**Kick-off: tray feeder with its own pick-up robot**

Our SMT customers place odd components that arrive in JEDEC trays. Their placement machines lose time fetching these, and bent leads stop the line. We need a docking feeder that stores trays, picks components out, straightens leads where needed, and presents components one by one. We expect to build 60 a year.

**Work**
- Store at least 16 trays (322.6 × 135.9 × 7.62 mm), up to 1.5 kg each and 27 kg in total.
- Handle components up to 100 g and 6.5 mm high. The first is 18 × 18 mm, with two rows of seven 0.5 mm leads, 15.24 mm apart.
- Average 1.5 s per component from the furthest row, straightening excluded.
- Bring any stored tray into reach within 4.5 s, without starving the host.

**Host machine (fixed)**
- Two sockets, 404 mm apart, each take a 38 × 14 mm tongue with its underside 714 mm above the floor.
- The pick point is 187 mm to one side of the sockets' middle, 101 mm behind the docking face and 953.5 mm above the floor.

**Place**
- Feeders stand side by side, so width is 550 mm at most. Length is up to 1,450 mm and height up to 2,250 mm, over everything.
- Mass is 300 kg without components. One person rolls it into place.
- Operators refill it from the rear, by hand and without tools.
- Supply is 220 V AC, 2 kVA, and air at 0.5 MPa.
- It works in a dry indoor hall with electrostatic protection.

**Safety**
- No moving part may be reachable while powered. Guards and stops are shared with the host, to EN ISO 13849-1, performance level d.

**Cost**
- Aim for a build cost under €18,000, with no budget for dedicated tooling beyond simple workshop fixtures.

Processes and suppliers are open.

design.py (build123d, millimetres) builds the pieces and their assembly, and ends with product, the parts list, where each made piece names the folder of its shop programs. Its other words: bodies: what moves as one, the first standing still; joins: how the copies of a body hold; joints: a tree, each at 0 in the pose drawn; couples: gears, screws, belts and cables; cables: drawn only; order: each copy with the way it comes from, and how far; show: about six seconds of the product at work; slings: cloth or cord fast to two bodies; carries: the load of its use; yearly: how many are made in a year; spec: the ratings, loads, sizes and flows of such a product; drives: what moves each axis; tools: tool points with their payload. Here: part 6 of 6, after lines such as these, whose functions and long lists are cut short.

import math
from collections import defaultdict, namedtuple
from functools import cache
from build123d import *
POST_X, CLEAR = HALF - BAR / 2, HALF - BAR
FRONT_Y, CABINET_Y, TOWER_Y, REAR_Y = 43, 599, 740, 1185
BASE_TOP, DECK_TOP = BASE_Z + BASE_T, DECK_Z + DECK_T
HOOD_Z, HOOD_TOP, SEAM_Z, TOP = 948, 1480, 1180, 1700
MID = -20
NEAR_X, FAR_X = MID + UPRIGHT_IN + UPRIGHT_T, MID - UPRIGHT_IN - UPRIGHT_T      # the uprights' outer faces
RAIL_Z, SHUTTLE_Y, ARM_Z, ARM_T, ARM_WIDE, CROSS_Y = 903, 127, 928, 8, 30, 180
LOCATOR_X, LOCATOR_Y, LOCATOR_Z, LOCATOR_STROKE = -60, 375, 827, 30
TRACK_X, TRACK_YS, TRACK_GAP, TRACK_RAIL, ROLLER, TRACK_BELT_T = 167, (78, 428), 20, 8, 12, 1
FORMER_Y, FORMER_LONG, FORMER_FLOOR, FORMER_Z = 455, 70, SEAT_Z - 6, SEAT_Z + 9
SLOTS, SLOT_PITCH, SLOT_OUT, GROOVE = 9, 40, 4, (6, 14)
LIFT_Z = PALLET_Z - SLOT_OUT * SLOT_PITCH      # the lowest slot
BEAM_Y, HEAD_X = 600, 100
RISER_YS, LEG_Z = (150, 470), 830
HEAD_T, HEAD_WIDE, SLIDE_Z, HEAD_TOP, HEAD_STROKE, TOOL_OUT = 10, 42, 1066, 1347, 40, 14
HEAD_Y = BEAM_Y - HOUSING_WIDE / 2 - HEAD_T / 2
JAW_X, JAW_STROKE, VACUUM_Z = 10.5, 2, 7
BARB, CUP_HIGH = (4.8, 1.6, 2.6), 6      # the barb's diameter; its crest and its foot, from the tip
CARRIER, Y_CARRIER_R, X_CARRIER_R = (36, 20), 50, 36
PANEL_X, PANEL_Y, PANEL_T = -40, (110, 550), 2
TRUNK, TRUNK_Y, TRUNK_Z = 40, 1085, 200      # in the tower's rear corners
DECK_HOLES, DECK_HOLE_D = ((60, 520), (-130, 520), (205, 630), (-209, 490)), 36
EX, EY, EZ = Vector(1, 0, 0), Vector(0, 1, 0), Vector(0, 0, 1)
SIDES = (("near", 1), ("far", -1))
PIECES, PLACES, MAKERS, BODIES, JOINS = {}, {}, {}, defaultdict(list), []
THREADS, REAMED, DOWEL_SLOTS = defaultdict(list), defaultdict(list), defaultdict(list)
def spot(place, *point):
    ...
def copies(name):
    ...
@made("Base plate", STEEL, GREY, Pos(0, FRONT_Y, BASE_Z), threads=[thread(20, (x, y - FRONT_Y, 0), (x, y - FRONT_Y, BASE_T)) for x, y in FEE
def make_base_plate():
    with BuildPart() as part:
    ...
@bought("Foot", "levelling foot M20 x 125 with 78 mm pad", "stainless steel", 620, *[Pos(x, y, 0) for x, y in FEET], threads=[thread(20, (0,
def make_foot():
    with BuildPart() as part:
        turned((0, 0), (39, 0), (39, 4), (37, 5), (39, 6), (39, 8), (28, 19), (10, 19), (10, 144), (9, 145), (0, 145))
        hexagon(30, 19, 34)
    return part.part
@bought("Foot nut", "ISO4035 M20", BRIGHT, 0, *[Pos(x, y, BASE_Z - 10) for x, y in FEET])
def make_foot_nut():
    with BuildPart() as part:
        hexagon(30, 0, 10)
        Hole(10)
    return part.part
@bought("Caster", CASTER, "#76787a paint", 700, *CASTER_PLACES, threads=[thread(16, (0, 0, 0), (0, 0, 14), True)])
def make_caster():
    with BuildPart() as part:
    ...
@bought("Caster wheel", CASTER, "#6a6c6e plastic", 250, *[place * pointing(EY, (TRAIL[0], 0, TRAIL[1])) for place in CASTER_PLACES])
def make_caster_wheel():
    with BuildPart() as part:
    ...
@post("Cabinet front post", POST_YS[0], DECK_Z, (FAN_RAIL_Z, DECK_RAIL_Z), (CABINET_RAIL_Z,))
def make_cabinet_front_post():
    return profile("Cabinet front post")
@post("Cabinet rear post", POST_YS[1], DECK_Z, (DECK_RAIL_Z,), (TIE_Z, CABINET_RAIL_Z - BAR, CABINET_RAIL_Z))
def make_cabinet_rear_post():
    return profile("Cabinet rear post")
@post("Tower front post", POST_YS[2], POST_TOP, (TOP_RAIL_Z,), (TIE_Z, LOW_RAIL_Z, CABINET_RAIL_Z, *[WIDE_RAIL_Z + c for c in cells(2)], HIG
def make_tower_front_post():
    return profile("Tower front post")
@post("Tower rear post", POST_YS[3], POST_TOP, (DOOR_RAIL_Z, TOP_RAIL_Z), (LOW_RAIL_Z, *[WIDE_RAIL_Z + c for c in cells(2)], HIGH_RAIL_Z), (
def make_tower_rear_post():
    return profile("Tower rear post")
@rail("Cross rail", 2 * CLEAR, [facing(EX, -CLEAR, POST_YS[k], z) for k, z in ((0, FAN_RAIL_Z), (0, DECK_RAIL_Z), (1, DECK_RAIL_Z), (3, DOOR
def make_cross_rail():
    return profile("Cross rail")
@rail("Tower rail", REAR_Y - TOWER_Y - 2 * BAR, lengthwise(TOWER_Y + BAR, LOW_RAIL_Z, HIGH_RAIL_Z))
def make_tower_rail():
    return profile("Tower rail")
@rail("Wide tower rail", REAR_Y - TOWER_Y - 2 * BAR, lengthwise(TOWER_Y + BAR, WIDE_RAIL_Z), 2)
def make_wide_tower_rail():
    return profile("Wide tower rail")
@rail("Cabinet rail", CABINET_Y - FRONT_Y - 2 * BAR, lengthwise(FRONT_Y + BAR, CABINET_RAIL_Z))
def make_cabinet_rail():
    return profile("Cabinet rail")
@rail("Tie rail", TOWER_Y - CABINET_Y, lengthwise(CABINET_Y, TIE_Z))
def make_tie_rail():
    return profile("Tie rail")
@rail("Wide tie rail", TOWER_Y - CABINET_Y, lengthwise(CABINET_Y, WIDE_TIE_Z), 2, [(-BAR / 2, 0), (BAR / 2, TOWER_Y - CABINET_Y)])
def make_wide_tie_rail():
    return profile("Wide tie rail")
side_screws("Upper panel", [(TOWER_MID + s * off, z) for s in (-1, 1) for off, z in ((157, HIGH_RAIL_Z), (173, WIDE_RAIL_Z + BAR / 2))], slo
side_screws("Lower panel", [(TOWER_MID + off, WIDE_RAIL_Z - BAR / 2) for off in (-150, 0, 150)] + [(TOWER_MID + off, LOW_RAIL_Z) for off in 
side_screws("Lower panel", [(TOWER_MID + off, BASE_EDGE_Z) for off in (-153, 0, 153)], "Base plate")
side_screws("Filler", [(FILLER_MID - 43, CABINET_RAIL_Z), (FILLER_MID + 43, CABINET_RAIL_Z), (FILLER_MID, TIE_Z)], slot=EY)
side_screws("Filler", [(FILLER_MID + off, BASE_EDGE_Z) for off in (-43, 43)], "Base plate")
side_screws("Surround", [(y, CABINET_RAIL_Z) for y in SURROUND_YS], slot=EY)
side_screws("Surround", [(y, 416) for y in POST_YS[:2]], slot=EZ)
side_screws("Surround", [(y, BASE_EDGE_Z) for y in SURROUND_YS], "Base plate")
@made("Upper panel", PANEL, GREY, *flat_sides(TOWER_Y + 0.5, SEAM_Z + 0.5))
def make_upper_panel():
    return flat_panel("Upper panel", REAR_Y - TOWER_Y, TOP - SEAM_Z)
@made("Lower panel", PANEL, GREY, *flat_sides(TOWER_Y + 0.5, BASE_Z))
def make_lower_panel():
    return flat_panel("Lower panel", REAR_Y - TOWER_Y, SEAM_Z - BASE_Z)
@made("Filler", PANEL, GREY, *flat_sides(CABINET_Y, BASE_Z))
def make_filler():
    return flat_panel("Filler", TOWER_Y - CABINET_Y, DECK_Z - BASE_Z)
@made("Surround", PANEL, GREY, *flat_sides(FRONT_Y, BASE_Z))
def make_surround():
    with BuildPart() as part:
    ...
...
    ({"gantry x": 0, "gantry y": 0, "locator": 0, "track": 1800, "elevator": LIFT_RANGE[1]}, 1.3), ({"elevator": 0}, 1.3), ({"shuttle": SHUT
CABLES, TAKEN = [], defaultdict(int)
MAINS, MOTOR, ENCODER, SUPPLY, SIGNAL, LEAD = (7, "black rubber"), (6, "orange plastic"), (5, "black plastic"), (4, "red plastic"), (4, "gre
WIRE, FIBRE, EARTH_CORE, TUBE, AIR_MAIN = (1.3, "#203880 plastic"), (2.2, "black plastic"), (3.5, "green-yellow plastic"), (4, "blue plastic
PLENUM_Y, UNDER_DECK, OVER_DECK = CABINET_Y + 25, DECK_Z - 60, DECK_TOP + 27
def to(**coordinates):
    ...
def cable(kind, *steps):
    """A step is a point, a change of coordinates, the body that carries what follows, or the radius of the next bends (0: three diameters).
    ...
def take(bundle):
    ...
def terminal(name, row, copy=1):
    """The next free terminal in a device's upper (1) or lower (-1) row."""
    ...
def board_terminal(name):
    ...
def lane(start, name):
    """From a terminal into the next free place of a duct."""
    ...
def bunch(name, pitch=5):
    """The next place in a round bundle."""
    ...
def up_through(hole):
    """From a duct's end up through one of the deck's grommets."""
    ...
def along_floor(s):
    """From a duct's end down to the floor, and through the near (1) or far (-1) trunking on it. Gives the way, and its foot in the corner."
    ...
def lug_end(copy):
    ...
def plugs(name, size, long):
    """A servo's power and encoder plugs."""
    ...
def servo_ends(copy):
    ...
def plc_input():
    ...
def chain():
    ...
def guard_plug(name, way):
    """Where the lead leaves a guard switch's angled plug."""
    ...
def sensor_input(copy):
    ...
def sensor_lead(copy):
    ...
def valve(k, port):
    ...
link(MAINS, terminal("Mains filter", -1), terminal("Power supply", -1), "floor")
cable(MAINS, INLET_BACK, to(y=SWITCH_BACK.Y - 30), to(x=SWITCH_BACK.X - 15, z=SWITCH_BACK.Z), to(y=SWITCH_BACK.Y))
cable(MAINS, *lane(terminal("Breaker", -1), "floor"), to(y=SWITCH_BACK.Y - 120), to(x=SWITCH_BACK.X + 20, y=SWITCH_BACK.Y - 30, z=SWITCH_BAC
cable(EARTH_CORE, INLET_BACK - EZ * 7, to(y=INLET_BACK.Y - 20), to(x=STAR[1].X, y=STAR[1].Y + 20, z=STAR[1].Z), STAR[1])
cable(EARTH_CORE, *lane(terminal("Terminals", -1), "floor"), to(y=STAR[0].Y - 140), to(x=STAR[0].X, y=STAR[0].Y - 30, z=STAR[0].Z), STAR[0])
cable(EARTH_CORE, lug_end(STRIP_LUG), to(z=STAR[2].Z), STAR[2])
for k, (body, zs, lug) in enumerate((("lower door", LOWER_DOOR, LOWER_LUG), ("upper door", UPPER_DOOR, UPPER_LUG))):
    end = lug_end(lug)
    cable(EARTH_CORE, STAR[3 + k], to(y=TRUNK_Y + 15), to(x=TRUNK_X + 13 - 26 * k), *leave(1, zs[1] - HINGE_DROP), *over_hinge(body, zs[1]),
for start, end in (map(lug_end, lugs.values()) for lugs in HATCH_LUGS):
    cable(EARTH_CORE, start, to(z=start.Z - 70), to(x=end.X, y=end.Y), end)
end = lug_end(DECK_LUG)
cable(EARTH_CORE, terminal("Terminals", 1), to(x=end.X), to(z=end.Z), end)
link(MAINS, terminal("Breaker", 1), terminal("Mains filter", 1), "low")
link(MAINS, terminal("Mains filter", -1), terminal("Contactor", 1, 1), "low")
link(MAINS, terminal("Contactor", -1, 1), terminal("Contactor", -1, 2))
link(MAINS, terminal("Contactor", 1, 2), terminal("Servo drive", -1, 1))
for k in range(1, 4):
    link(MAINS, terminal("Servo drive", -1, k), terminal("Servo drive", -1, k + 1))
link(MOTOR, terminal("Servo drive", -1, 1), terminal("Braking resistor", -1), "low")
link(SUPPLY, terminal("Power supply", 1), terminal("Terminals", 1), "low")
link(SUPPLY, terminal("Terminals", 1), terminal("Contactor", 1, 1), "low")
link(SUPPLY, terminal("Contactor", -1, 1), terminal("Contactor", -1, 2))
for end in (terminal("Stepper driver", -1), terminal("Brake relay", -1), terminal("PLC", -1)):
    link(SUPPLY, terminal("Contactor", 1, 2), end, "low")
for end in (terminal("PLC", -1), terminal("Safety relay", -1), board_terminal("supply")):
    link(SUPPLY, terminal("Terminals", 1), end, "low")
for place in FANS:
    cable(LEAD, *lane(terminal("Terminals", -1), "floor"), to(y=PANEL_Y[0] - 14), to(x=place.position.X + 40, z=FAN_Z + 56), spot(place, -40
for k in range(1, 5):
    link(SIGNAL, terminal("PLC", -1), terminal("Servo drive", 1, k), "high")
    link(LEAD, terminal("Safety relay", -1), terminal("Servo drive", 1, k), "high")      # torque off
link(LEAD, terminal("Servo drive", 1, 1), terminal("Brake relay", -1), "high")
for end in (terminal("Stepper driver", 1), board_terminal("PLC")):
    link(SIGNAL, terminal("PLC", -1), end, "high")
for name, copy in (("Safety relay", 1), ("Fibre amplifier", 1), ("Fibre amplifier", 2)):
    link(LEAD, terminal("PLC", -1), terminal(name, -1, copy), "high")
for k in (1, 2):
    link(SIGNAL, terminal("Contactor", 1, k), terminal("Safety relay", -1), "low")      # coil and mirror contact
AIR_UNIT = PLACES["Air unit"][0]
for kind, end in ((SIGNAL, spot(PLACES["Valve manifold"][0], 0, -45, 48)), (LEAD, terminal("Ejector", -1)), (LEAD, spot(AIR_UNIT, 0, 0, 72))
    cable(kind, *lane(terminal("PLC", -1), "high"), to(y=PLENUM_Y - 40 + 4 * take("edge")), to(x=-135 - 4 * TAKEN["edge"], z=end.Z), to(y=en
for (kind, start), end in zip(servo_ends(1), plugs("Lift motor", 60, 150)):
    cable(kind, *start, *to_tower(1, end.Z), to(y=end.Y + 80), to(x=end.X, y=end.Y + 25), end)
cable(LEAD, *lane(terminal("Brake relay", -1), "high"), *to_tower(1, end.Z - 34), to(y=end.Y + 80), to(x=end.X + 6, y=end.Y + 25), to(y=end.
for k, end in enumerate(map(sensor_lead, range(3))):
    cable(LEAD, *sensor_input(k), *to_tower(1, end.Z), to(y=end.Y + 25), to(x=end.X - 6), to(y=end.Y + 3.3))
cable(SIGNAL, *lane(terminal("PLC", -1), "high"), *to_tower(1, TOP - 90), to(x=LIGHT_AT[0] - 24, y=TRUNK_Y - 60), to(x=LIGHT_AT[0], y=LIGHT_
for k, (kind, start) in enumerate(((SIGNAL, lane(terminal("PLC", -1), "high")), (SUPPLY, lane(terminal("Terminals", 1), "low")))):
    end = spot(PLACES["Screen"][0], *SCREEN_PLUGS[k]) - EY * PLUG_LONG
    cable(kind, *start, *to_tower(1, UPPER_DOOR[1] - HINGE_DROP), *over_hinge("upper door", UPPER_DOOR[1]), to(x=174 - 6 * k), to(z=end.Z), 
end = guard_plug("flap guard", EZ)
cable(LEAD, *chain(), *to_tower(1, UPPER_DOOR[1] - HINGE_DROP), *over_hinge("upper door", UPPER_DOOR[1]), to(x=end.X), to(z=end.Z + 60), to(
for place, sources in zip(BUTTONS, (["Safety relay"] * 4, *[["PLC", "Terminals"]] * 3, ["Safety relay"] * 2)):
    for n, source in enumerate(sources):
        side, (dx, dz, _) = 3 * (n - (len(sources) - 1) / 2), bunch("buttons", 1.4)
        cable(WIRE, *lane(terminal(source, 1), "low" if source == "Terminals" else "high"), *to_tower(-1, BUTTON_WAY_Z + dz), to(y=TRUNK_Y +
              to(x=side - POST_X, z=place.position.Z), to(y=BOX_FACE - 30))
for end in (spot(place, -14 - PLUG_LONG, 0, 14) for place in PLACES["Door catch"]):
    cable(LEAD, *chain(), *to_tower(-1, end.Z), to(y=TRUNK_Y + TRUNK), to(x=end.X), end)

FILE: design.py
for start, z in ((lane(board_terminal("host"), "high"), -3), (chain(), 3)):
    end = spot(PLACES["Host socket"][0], 0, z, 26)
    cable(SIGNAL, *start, *along_floor(-1)[0], to(x=end.X + 12, y=TRUNK_Y, z=end.Z), to(x=end.X, y=end.Y - 20), end)

# ---- Guard switches of the hatches and the dock; the hood's leads cross in front of the magazine's way, and rise beside it
for (hatch, *_), (_, s) in zip(HATCHES[:2], SIDES):
    end = guard_plug(f"{hatch} guard", EZ)
    cable(LEAD, *chain(), to(y=CABINET_Y - 25), to(x=s * (CLEAR - 15)), to(y=end.Y), to(x=end.X), end)
for name, s, y, way in (("Hood hatch-1 guard", 1, TOWER_Y - 15, EY), ("Hood hatch-2 guard", -1, TOWER_Y - 15, EY), ("roof guard", 1, TOWER_Y - 10, EX)):
    end = guard_plug(name, way)
    last = [to(y=end.Y)] if way == EX else [to(x=end.X, y=end.Y + 35)]
    cable(LEAD, *chain(), to(y=y - 55), to(x=s * (CLEAR - 10)), to(y=y), to(z=DECK_TOP), to(x=s * (POST_X - 1.5), z=HOOD_Z - 50), to(z=end.Z), *last, end)
end = guard_plug("dock guard", EY)
cable(LEAD, *chain(), *up_through(2), to(z=end.Z), to(x=end.X), end)

# ---- Station
for (kind, start), end in zip(servo_ends(4), plugs("Shuttle motor", 40, 80)):
    cable(kind, *start, *up_through(0), to(z=OVER_DECK), to(x=end.X, y=end.Y), end)
for y in PROBE_YS:
    cable(LEAD, *plc_input(), *up_through(0), to(z=OVER_DECK), to(x=NEAR_X - 35, y=min(y, BEAM_Y)), to(z=PROBE_Z), to(y=y), to(x=NEAR_X - 20))
GAP_EYE, STATION_EYE = (spot(place, 0, -5, 6) for place in EYES)
cable(LEAD, *plc_input(), *up_through(2), to(z=LEG_Z), to(x=188, y=GAP_EYE.Y, z=RAIL_Z), to(z=GAP_EYE.Z + 20), to(x=GAP_EYE.X), GAP_EYE)
cable(LEAD, *plc_input(), *up_through(0), to(z=OVER_DECK + 12), to(x=STATION_EYE.X, y=STATION_EYE.Y), STATION_EYE)
cable(LEAD, *plc_input(), *up_through(0), to(z=LOCATOR_Z + 30), to(y=LOCATOR_Y), spot(LOCATOR, 16.5, 0, 30))
for port, z in enumerate((14, 46)):
    x, y, _ = Vector(*DECK_HOLES[1]) + bunch(1)
    cable(TUBE, valve(3, port), to(x=x), to(y=y), to(z=LOCATOR_Z + z), to(y=LOCATOR_Y), spot(LOCATOR, -28.5, 0, z))
for (kind, start), end in zip(servo_ends(2), plugs("Y motor", 60, Y_MODULE.motor_long)):
    cable(kind, *start, *up_through(2), to(z=LEG_Z), to(x=end.X, y=end.Y, z=end.Z - 50), end)
for k, end in enumerate(map(sensor_lead, range(3, 6))):
    cable(LEAD, *sensor_input(3 + k), *up_through(2), to(z=LEG_Z), to(x=CLEAR + 10, z=HOOD_Z + 15), to(x=end.X, y=end.Y if k < 2 else BEAM_Y - 60, z=HOOD_Z + 30), to(y=end.Y), end)
for k, (kind, start, end) in enumerate([(SUPPLY, terminal("Stepper driver", 1), spot(STEPPER, 0, -27, -41)),
                                        *[(FIBRE, terminal("Fibre amplifier", 1, n + 1), spot(place, 0, 0, 15)) for n, place in enumerate(PLACES["Fibre sensor"])]]):
    cable(kind, *lane(start, "high"), *up_through(2), to(z=OVER_DECK + 5 * k), to(x=TRACK_X + 23, y=BEAM_Y - 50), to(y=end.Y), to(x=end.X + 22 * (k > 0)), to(z=end.Z), end)
cable(LEAD, *plc_input(), *up_through(2), to(z=LEG_Z), to(x=TRACK_X + 40, y=FORMER_END + 18, z=FORMER_Z - 40), to(z=FORMER_Z), spot(FORMER_CYLINDER, 17, 0, -18))
for port, end in enumerate(spot(FORMER_CYLINDER, 29, 0, z) for z in (-8, -28)):
    x, y, _ = Vector(*DECK_HOLES[2]) + bunch(2)
    cable(TUBE, valve(4, port), to(x=-150), to(y=y, z=UNDER_DECK - 30 - 5 * port), to(x=x), to(z=LEG_Z), to(x=end.X + 22, y=end.Y, z=end.Z - 50), to(z=end.Z), end)


# ---- Gantry: the cables lie in two layers in the carriers

def along_y(u, v):
    """From under the deck through the Y carrier and up behind the leg."""
    (x, y, z), (hole_x, hole_y), r = Y_CARRIER.position, DECK_HOLES[3], Y_CARRIER_R - v
    return [to(x=hole_x + u), to(y=hole_y + v), to(z=OVER_DECK + 10 + v), to(x=x + u, y=y + 85, z=z - r), r, to(y=y - r), to(z=z + r), 0,
            "beam", to(y=BEAM_Y - 10), to(y=BEAM_Y + 22), to(x=x + u + 15, y=BEAM_Y + 68 - v)]


def along_x(u, v):
    """Along the beam, through the X carrier and down in front of the head."""
    (x, y, z), r = X_CARRIER.position, X_CARRIER_R - v
    return [to(z=z - r), to(x=x - 260), to(x=x - 195, y=y + u), r, to(x=x + r), to(z=z + r), 0, "head", to(x=HEAD_X + 10), to(x=HEAD_X - 45 + u), to(y=HEAD_Y - 72 + v)]


def round_plate():
    return to(y=PLENUM_Y + 4 * take("plenum"))


for (kind, start), end, u in zip(servo_ends(3), plugs("X motor", 60, X_MODULE.motor_long), (-11, -5)):
    cable(kind, *start, round_plate(), *along_y(u, -2.6), to(z=end.Z), to(x=end.X), end)
end = lug_end(BEAM_LUG)
cable(EARTH_CORE, *lane(terminal("Terminals", 1), "low"), round_plate(), *along_y(7, -0.2), to(z=end.Z - 70), to(y=end.Y, z=end.Z - 25), to(x=end.X, z=end.Z - 8), end)
for k, end in enumerate(map(sensor_lead, range(6, 9))):
    cable(LEAD, *sensor_input(6 + k), round_plate(), *along_y(3.2 * k - 0.5, -4), to(z=end.Z - 4 * k - 12), to(x=end.X), to(y=end.Y + 3.3, z=end.Z - 6))
for k, end in enumerate(spot(slide, (-1) ** (k + 1) * HEAD_WIDE / 2, 50, 9) for k, slide in enumerate(SLIDES)):
    cable(LEAD, *plc_input(), round_plate(), *along_y(9.1 + 3.2 * k, -4), *along_x(6 * k - 3, -4), to(z=end.Z), to(y=end.Y), end)
EJECTOR_IN, VACUUM = terminal("Ejector", 1), terminal("Ejector", 1)
HEAD_PORTS = [(valve(k, port), spot(slide, x, 87, 30), "head") for k, slide in enumerate(SLIDES) for port, x in enumerate((-6, 16))]
HEAD_PORTS += [(valve(2, port), spot(GRIPPER_AT, 0, 19, z), "head 2") for port, z in enumerate((8, 20))] + [(VACUUM, spot(TOOLS[0], 0, 24, VACUUM_Z), "head 1")]
for k, (start, end, body) in enumerate(HEAD_PORTS):
    u, out = 4.2 * (k - 3), end.Y + math.copysign(28 + 2 * k, end.Y - HEAD_Y)
    loop = [to(z=end.Z)] if body == "head" else [to(z=SLIDE_Z + 30 + 4 * k)]
    cable(TUBE, start, *along_y(u, 4), *along_x(u, 4), *loop, *[to(y=out)] * (end.Y > HEAD_Y), *([] if body == "head" else [to(z=end.Z - HEAD_STROKE), body]), to(x=end.X, z=end.Z), end)

# ---- Air
end = spot(PLACES["Air inlet"][0], 0, 0, 26)
cable(AIR_MAIN, end, to(y=PLENUM_Y + 40), to(x=PANEL_X - 36, z=AIR_AT[1]), spot(AIR_UNIT, -34, 0, 34))
end = spot(PLACES["Valve manifold"][0], MANIFOLD_HALF, 0, 11)
cable(AIR_MAIN, spot(AIR_UNIT, 34, 0, 34), to(y=end.Y - 45), to(x=end.X, z=end.Z), end)
cable(TUBE, valve(5, 0), to(x=EJECTOR_IN.X - 20), to(y=EJECTOR_IN.Y, z=EJECTOR_IN.Z), EJECTOR_IN)

if __name__ == "__main__":
    assembly = Compound(children=[
        *copies("Base plate"),  # Base plate
        *copies("Foot"),  # Foot
        *copies("Foot nut"),  # Foot nut
        *copies("Caster"),  # Caster
        *copies("Caster wheel"),  # Caster wheel
        *copies("Cabinet front post"),  # Cabinet front post
        *copies("Cabinet rear post"),  # Cabinet rear post
        *copies("Tower front post"),  # Tower front post
        *copies("Tower rear post"),  # Tower rear post
        *copies("Cross rail"),  # Cross rail
        *copies("Tower rail"),  # Tower rail
        *copies("Wide tower rail"),  # Wide tower rail
        *copies("Cabinet rail"),  # Cabinet rail
        *copies("Tie rail"),  # Tie rail
        *copies("Wide tie rail"),  # Wide tie rail
        *copies("Upper panel"),  # Upper panel
        *copies("Lower panel"),  # Lower panel
        *copies("Filler"),  # Filler
        *copies("Surround"),  # Surround
        *copies("Cabinet hatch frame"),  # Cabinet hatch frame
        *copies("Cabinet hatch"),  # Cabinet hatch
        *copies("Hood hatch frame"),  # Hood hatch frame
        *copies("Hood hatch"),  # Hood hatch
        *copies("Hood pane"),  # Hood pane
        *copies("Hatch magnet"),  # Hatch magnet
        *copies("Latch"),  # Latch
        *copies("Cabinet hatch lip"),  # Cabinet hatch lip
        *copies("Hood hatch lip"),  # Hood hatch lip
        *copies("Guard switch"),  # Guard switch
        *copies("Guard magnet"),  # Guard magnet
        *copies("Near cover"),  # Near cover
        *copies("Far cover"),  # Far cover
        *copies("Cover bracket"),  # Cover bracket
        *copies("Near hood side"),  # Near hood side
        *copies("Far hood side"),  # Far hood side
        *copies("Hood roof"),  # Hood roof
        *copies("Roof hatch frame"),  # Roof hatch frame
        *copies("Roof hatch"),  # Roof hatch
        *copies("Roof pane"),  # Roof pane
        *copies("Tower front"),  # Tower front
        *copies("Tower roof"),  # Tower roof
        *copies("Light base"),  # Light base
        *copies("Light ring"),  # Light ring
        *copies("Yellow lens"),  # Yellow lens
        *copies("Red lens"),  # Red lens
        *copies("Green lens"),  # Green lens
        *copies("Upper door"),  # Upper door
        *copies("Lower door"),  # Lower door
        *copies("Door pane"),  # Door pane
        *copies("Hinge"),  # Hinge
        *copies("Hinge leaf"),  # Hinge leaf
        *copies("Door pull"),  # Door pull
        *copies("Door catch"),  # Door catch
        *copies("Screen"),  # Screen
        *copies("Flap"),  # Flap
        *copies("Flap stop"),  # Flap stop
        *copies("Flap hinge"),  # Flap hinge
        *copies("Flap hinge leaf"),  # Flap hinge leaf
        *copies("Flap knob"),  # Flap knob
        *copies("Front panel"),  # Front panel
        *copies("Fan strip"),  # Fan strip
        *copies("Fan"),  # Fan
        *copies("Connector strip"),  # Connector strip
        *copies("Switch recess"),  # Switch recess
        *copies("Main switch"),  # Main switch
        *copies("Mains inlet"),  # Mains inlet
        *copies("Air inlet"),  # Air inlet
        *copies("Host socket"),  # Host socket
        *copies("Lead grommet"),  # Lead grommet
        *copies("Button box"),  # Button box
        *copies("Box cheek"),  # Box cheek
        *copies("Stop button"),  # Stop button
        *copies("Green button"),  # Green button
        *copies("Red button"),  # Red button
        *copies("Yellow button"),  # Yellow button
        *copies("Blue button"),  # Blue button
        *copies("Panel nut"),  # Panel nut
        *copies("Push handle"),  # Push handle
        *copies("Pull bar"),  # Pull bar
        *copies("Pull bar block"),  # Pull bar block
        *copies("Bow handle"),  # Bow handle
        *copies("Buffer"),  # Buffer
        *copies("Large buffer"),  # Large buffer
        *copies("Foot buffer"),  # Foot buffer
        *copies("Slot sensor"),  # Slot sensor
        *copies("Flag"),  # Flag
        *copies("Deck"),  # Deck
        *copies("Grommet"),  # Grommet
        *copies("Near dock plate"),  # Near dock plate
        *copies("Far dock plate"),  # Far dock plate
        *copies("Dock block"),  # Dock block
        *copies("Dock tongue"),  # Dock tongue
        *copies("Front bracket"),  # Front bracket
        *copies("Near upright"),  # Near upright
        *copies("Far upright"),  # Far upright
        *copies("Near spacer"),  # Near spacer
        *copies("Far spacer"),  # Far spacer
        *copies("Near guide"),  # Near guide
        *copies("Far guide"),  # Far guide
        *copies("Buffer bracket"),  # Buffer bracket
        *copies("Shuttle rail"),  # Shuttle rail
        *copies("Support rail"),  # Support rail
        *copies("Block"),  # Block
        *copies("Shuttle sensor"),  # Shuttle sensor
        *copies("Shuttle plate"),  # Shuttle plate
        *copies("Shuttle arm"),  # Shuttle arm
        *copies("Hook"),  # Hook
        *copies("Belt jaw"),  # Belt jaw
        *copies("Belt clamp"),  # Belt clamp
        *copies("Shuttle motor"),  # Shuttle motor
        *copies("Shuttle motor rotor"),  # Shuttle motor rotor
        *copies("Tensioner"),  # Tensioner
        *copies("Idler stud"),  # Idler stud
        *copies("Idler"),  # Idler
        *copies("Shuttle pulley"),  # Shuttle pulley
        *copies("Shuttle belt"),  # Shuttle belt
        *copies("Gearbox"),  # Gearbox
        *copies("Gearbox sun"),  # Gearbox sun
        *copies("Gearbox output"),  # Gearbox output
        *copies("Spreader"),  # Spreader
        *copies("Locator cylinder"),  # Locator cylinder
        *copies("Locator table"),  # Locator table
        *copies("Locator pad"),  # Locator pad
        *copies("Locating pin"),  # Locating pin
        *copies("Pallet sensor"),  # Pallet sensor
        *copies("Inner track rail"),  # Inner track rail
        *copies("Outer track rail"),  # Outer track rail
        *copies("Track bed"),  # Track bed
        *copies("Drive roller"),  # Drive roller
        *copies("Tail roller"),  # Tail roller
        *copies("Roller pin"),  # Roller pin
        *copies("Track belt"),  # Track belt
        *copies("Stepper"),  # Stepper
        *copies("Stepper rotor"),  # Stepper rotor
        *copies("End stop"),  # End stop
        *copies("Fibre sensor"),  # Fibre sensor
        *copies("Former body"),  # Former body
        *copies("Nest"),  # Nest
        *copies("Forming jaw"),  # Forming jaw
        *copies("Former cylinder"),  # Former cylinder
        *copies("Former rod"),  # Former rod
        *copies("Lift rail"),  # Lift rail
        *copies("Lift motor"),  # Lift motor
        *copies("Lift motor rotor"),  # Lift motor rotor
        *copies("Bearing 7002 outer"),  # Bearing 7002 outer
        *copies("Bearing 7002 inner"),  # Bearing 7002 inner
        *copies("Bearing 6002 outer"),  # Bearing 6002 outer
        *copies("Bearing 6002 inner"),  # Bearing 6002 inner
        *copies("Lift plate"),  # Lift plate
        *copies("Lift block"),  # Lift block
        *copies("Foot bearing block"),  # Foot bearing block
        *copies("Head bearing block"),  # Head bearing block
        *copies("Lift retainer"),  # Lift retainer
        *copies("Lift screw"),  # Lift screw
        *copies("Lift nut"),  # Lift nut
        *copies("Lift lock nut"),  # Lift lock nut

        *copies("Lift clip"),  # Lift clip
        *copies("Coupling"),  # Coupling
        *copies("Motor mount"),  # Motor mount
        *copies("Lift nut housing"),  # Lift nut housing
        *copies("Lift spacer"),  # Lift spacer
        *copies("Carriage"),  # Carriage
        *copies("Platform"),  # Platform
        *copies("Gusset"),  # Gusset
        *copies("Near magazine side"),  # Near magazine side
        *copies("Far magazine side"),  # Far magazine side
        *copies("Magazine floor"),  # Magazine floor
        *copies("Magazine lid"),  # Magazine lid
        *copies("Gate"),  # Gate
        *copies("Pallet"),  # Pallet
        *copies("Pallet magnet"),  # Pallet magnet
        *copies("Tray holder"),  # Tray holder
        *copies("Tray stop"),  # Tray stop
        *copies("Tray"),  # Tray
        *copies("Component"),  # Component
        *copies("Bridge"),  # Bridge
        *copies("Lower strip"),  # Lower strip
        *copies("Upper strip"),  # Upper strip
        *copies("Y rail"),  # Y rail
        *copies("Y motor"),  # Y motor
        *copies("Y motor rotor"),  # Y motor rotor
        *copies("Bearing 7000 outer"),  # Bearing 7000 outer
        *copies("Bearing 7000 inner"),  # Bearing 7000 inner
        *copies("Bearing 608 outer"),  # Bearing 608 outer
        *copies("Bearing 608 inner"),  # Bearing 608 inner
        *copies("X rail"),  # X rail
        *copies("X motor"),  # X motor
        *copies("X motor rotor"),  # X motor rotor
        *copies("Riser"),  # Riser
        *copies("Y bar"),  # Y bar
        *copies("X bar"),  # X bar
        *copies("Y end plate"),  # Y end plate
        *copies("X end plate"),  # X end plate
        *copies("Bearing block"),  # Bearing block
        *copies("Retainer"),  # Retainer
        *copies("Drive plate"),  # Drive plate
        *copies("X nut housing"),  # X nut housing
        *copies("Y nut housing"),  # Y nut housing
        *copies("Y screw"),  # Y screw
        *copies("X screw"),  # X screw
        *copies("Ball nut"),  # Ball nut
        *copies("Lock nut"),  # Lock nut
        *copies("Clip"),  # Clip
        *copies("Screw pulley"),  # Screw pulley
        *copies("Motor pulley"),  # Motor pulley
        *copies("Motor belt"),  # Motor belt
        *copies("Jog knob"),  # Jog knob
        *copies("Saddle"),  # Saddle
        *copies("Leg"),  # Leg
        *copies("Y carrier"),  # Y carrier
        *copies("X carrier"),  # X carrier
        *copies("Head plate"),  # Head plate
        *copies("Air slide"),  # Air slide
        *copies("Slide table"),  # Slide table
        *copies("Nozzle holder"),  # Nozzle holder
        *copies("Vacuum fitting"),  # Vacuum fitting
        *copies("Nozzle buffer"),  # Nozzle buffer
        *copies("Nozzle"),  # Nozzle
        *copies("Cup"),  # Cup
        *copies("Gripper adapter"),  # Gripper adapter
        *copies("Gripper"),  # Gripper
        *copies("Gripper jaw"),  # Gripper jaw
        *copies("Finger"),  # Finger
        *copies("Standoff"),  # Standoff
        *copies("Electrical plate"),  # Electrical plate
        *copies("Interface board"),  # Interface board
        *copies("DIN rail"),  # DIN rail
        *copies("Breaker"),  # Breaker
        *copies("Contactor"),  # Contactor
        *copies("Power supply"),  # Power supply
        *copies("Terminals"),  # Terminals
        *copies("PLC"),  # PLC
        *copies("Safety relay"),  # Safety relay
        *copies("Brake relay"),  # Brake relay
        *copies("Fibre amplifier"),  # Fibre amplifier
        *copies("Servo drive"),  # Servo drive
        *copies("Stepper driver"),  # Stepper driver
        *copies("Braking resistor"),  # Braking resistor
        *copies("Mains filter"),  # Mains filter
        *copies("Floor duct"),  # Floor duct
        *copies("Low duct"),  # Low duct
        *copies("High duct"),  # High duct
        *copies("Riser duct"),  # Riser duct
        *copies("Tower trunking"),  # Tower trunking
        *copies("Floor trunking"),  # Floor trunking
        *copies("Ejector"),  # Ejector
        *copies("Earth lug"),  # Earth lug
        *copies("Valve manifold"),  # Valve manifold
        *copies("Air unit"),  # Air unit
        *copies("Button screw M3x5"),  # Button screw M3x5
        *copies("Button screw M3x6"),  # Button screw M3x6
        *copies("Button screw M4x6"),  # Button screw M4x6
        *copies("Button screw M4x8"),  # Button screw M4x8
        *copies("Button screw M4x10"),  # Button screw M4x10
        *copies("Button screw M4x12"),  # Button screw M4x12
        *copies("Button screw M4x20"),  # Button screw M4x20
        *copies("Button screw M4x35"),  # Button screw M4x35
        *copies("Button screw M5x8"),  # Button screw M5x8
        *copies("Button screw M6x16"),  # Button screw M6x16
        *copies("Button screw M8x12"),  # Button screw M8x12
        *copies("Button screw M8x20"),  # Button screw M8x20
        *copies("Cap screw M3x6"),  # Cap screw M3x6
        *copies("Cap screw M3x8"),  # Cap screw M3x8
        *copies("Cap screw M3x12"),  # Cap screw M3x12
        *copies("Cap screw M3x16"),  # Cap screw M3x16
        *copies("Cap screw M4x10"),  # Cap screw M4x10
        *copies("Cap screw M4x12"),  # Cap screw M4x12
        *copies("Cap screw M4x16"),  # Cap screw M4x16
        *copies("Cap screw M4x20"),  # Cap screw M4x20
        *copies("Cap screw M4x25"),  # Cap screw M4x25
        *copies("Cap screw M4x30"),  # Cap screw M4x30
        *copies("Cap screw M4x45"),  # Cap screw M4x45
        *copies("Cap screw M4x50"),  # Cap screw M4x50
        *copies("Cap screw M5x10"),  # Cap screw M5x10
        *copies("Cap screw M5x12"),  # Cap screw M5x12
        *copies("Cap screw M5x16"),  # Cap screw M5x16
        *copies("Cap screw M5x20"),  # Cap screw M5x20
        *copies("Cap screw M5x25"),  # Cap screw M5x25
        *copies("Cap screw M5x30"),  # Cap screw M5x30
        *copies("Cap screw M5x50"),  # Cap screw M5x50
        *copies("Cap screw M5x55"),  # Cap screw M5x55
        *copies("Cap screw M5x80"),  # Cap screw M5x80
        *copies("Cap screw M5x90"),  # Cap screw M5x90
        *copies("Cap screw M6x16"),  # Cap screw M6x16
        *copies("Cap screw M6x20"),  # Cap screw M6x20
        *copies("Cap screw M6x25"),  # Cap screw M6x25
        *copies("Cap screw M6x45"),  # Cap screw M6x45
        *copies("Cap screw M6x65"),  # Cap screw M6x65
        *copies("Cap screw M8x20"),  # Cap screw M8x20
        *copies("Clinch nut M4"),  # Clinch nut M4
        *copies("Clinch nut M5"),  # Clinch nut M5
        *copies("Dowel 4x8"),  # Dowel 4x8
        *copies("Dowel 6x12"),  # Dowel 6x12
        *copies("Dowel 6x20"),  # Dowel 6x20
        *copies("Dowel 6x24"),  # Dowel 6x24
        *copies("Flange nut M4"),  # Flange nut M4
        *copies("Set screw M3x3"),  # Set screw M3x3
        *copies("Set screw M3x4"),  # Set screw M3x4
        *copies("Set screw M4x6"),  # Set screw M4x6
        *copies("Set screw M4x8"),  # Set screw M4x8
        *copies("Slot nut M4"),  # Slot nut M4
        *copies("Slot nut M5"),  # Slot nut M5
        *copies("Slot nut M6"),  # Slot nut M6
        *copies("Sunk screw M3x12"),  # Sunk screw M3x12
        *copies("Sunk screw M4x16"),  # Sunk screw M4x16
        *copies("Sunk screw M4x20"),  # Sunk screw M4x20
        *copies("Sunk screw M5x10"),  # Sunk screw M5x10
        *copies("Sunk screw M5x16"),  # Sunk screw M5x16
        *copies("Sunk screw M6x30"),  # Sunk screw M6x30
        *copies("Sunk screw M8x30"),  # Sunk screw M8x30
        *copies("Thumb screw M4x12"),  # Thumb screw M4x12
        *copies("Thumb screw M5x30"),  # Thumb screw M5x30
        *copies("Weld stud M4x10"),  # Weld stud M4x10
    ])

product = {
    "name": "SMT tray feeder with two-head gantry robot",
    "yearly": 60,
    "pieces": {name: {**facts, **({"threads": facts.get("threads", []) + THREADS[name]} if THREADS[name] and "bought" in facts else {})} for name, facts in PIECES.items()},
    "bodies": {"frame": [], **{body: members for body, members in BODIES.items() if body != "frame"}},
    "joins": JOINS,
    "joints": JOINTS,
    "couples": COUPLES,
    "slings": [["Y carrier-1", "frame", "beam"], ["X carrier-1", "beam", "head"]],
    "drives": DRIVES,
    "tools": [{"on": "Cup-1", "at": list(spot(PLACES["Cup"][0], 0, 0, CUP_HIGH)), "payload_kg": 0.1}, {"on": "Gripper-1", "at": list(spot(GRIPPER_AT, 0, 0, JAW_Z + FINGER_LONG)), "payload_kg": 0.1},
              {"on": "Magazine floor-1", "at": [MID, MAGAZINE_MID, LIFT_Z], "payload_kg": 3 * SLOTS}],
    "carries": [{"on": [OUT], "newtons": 30}],
    "cables": CABLES,
    "order": ORDER,
    "show": SHOW,
    "spec": {"size": [550, None, None], "grams": 300000, "volts": 220, "watts": 2000,
             "flows": [{"of": "air", "bar": 0.8, "in": list(spot(NOZZLE_AT, 0, 0, 25)), "out": list(spot(TOOLS[0], 0, 22, VACUUM_Z)), "bore": 1.5}]},
}
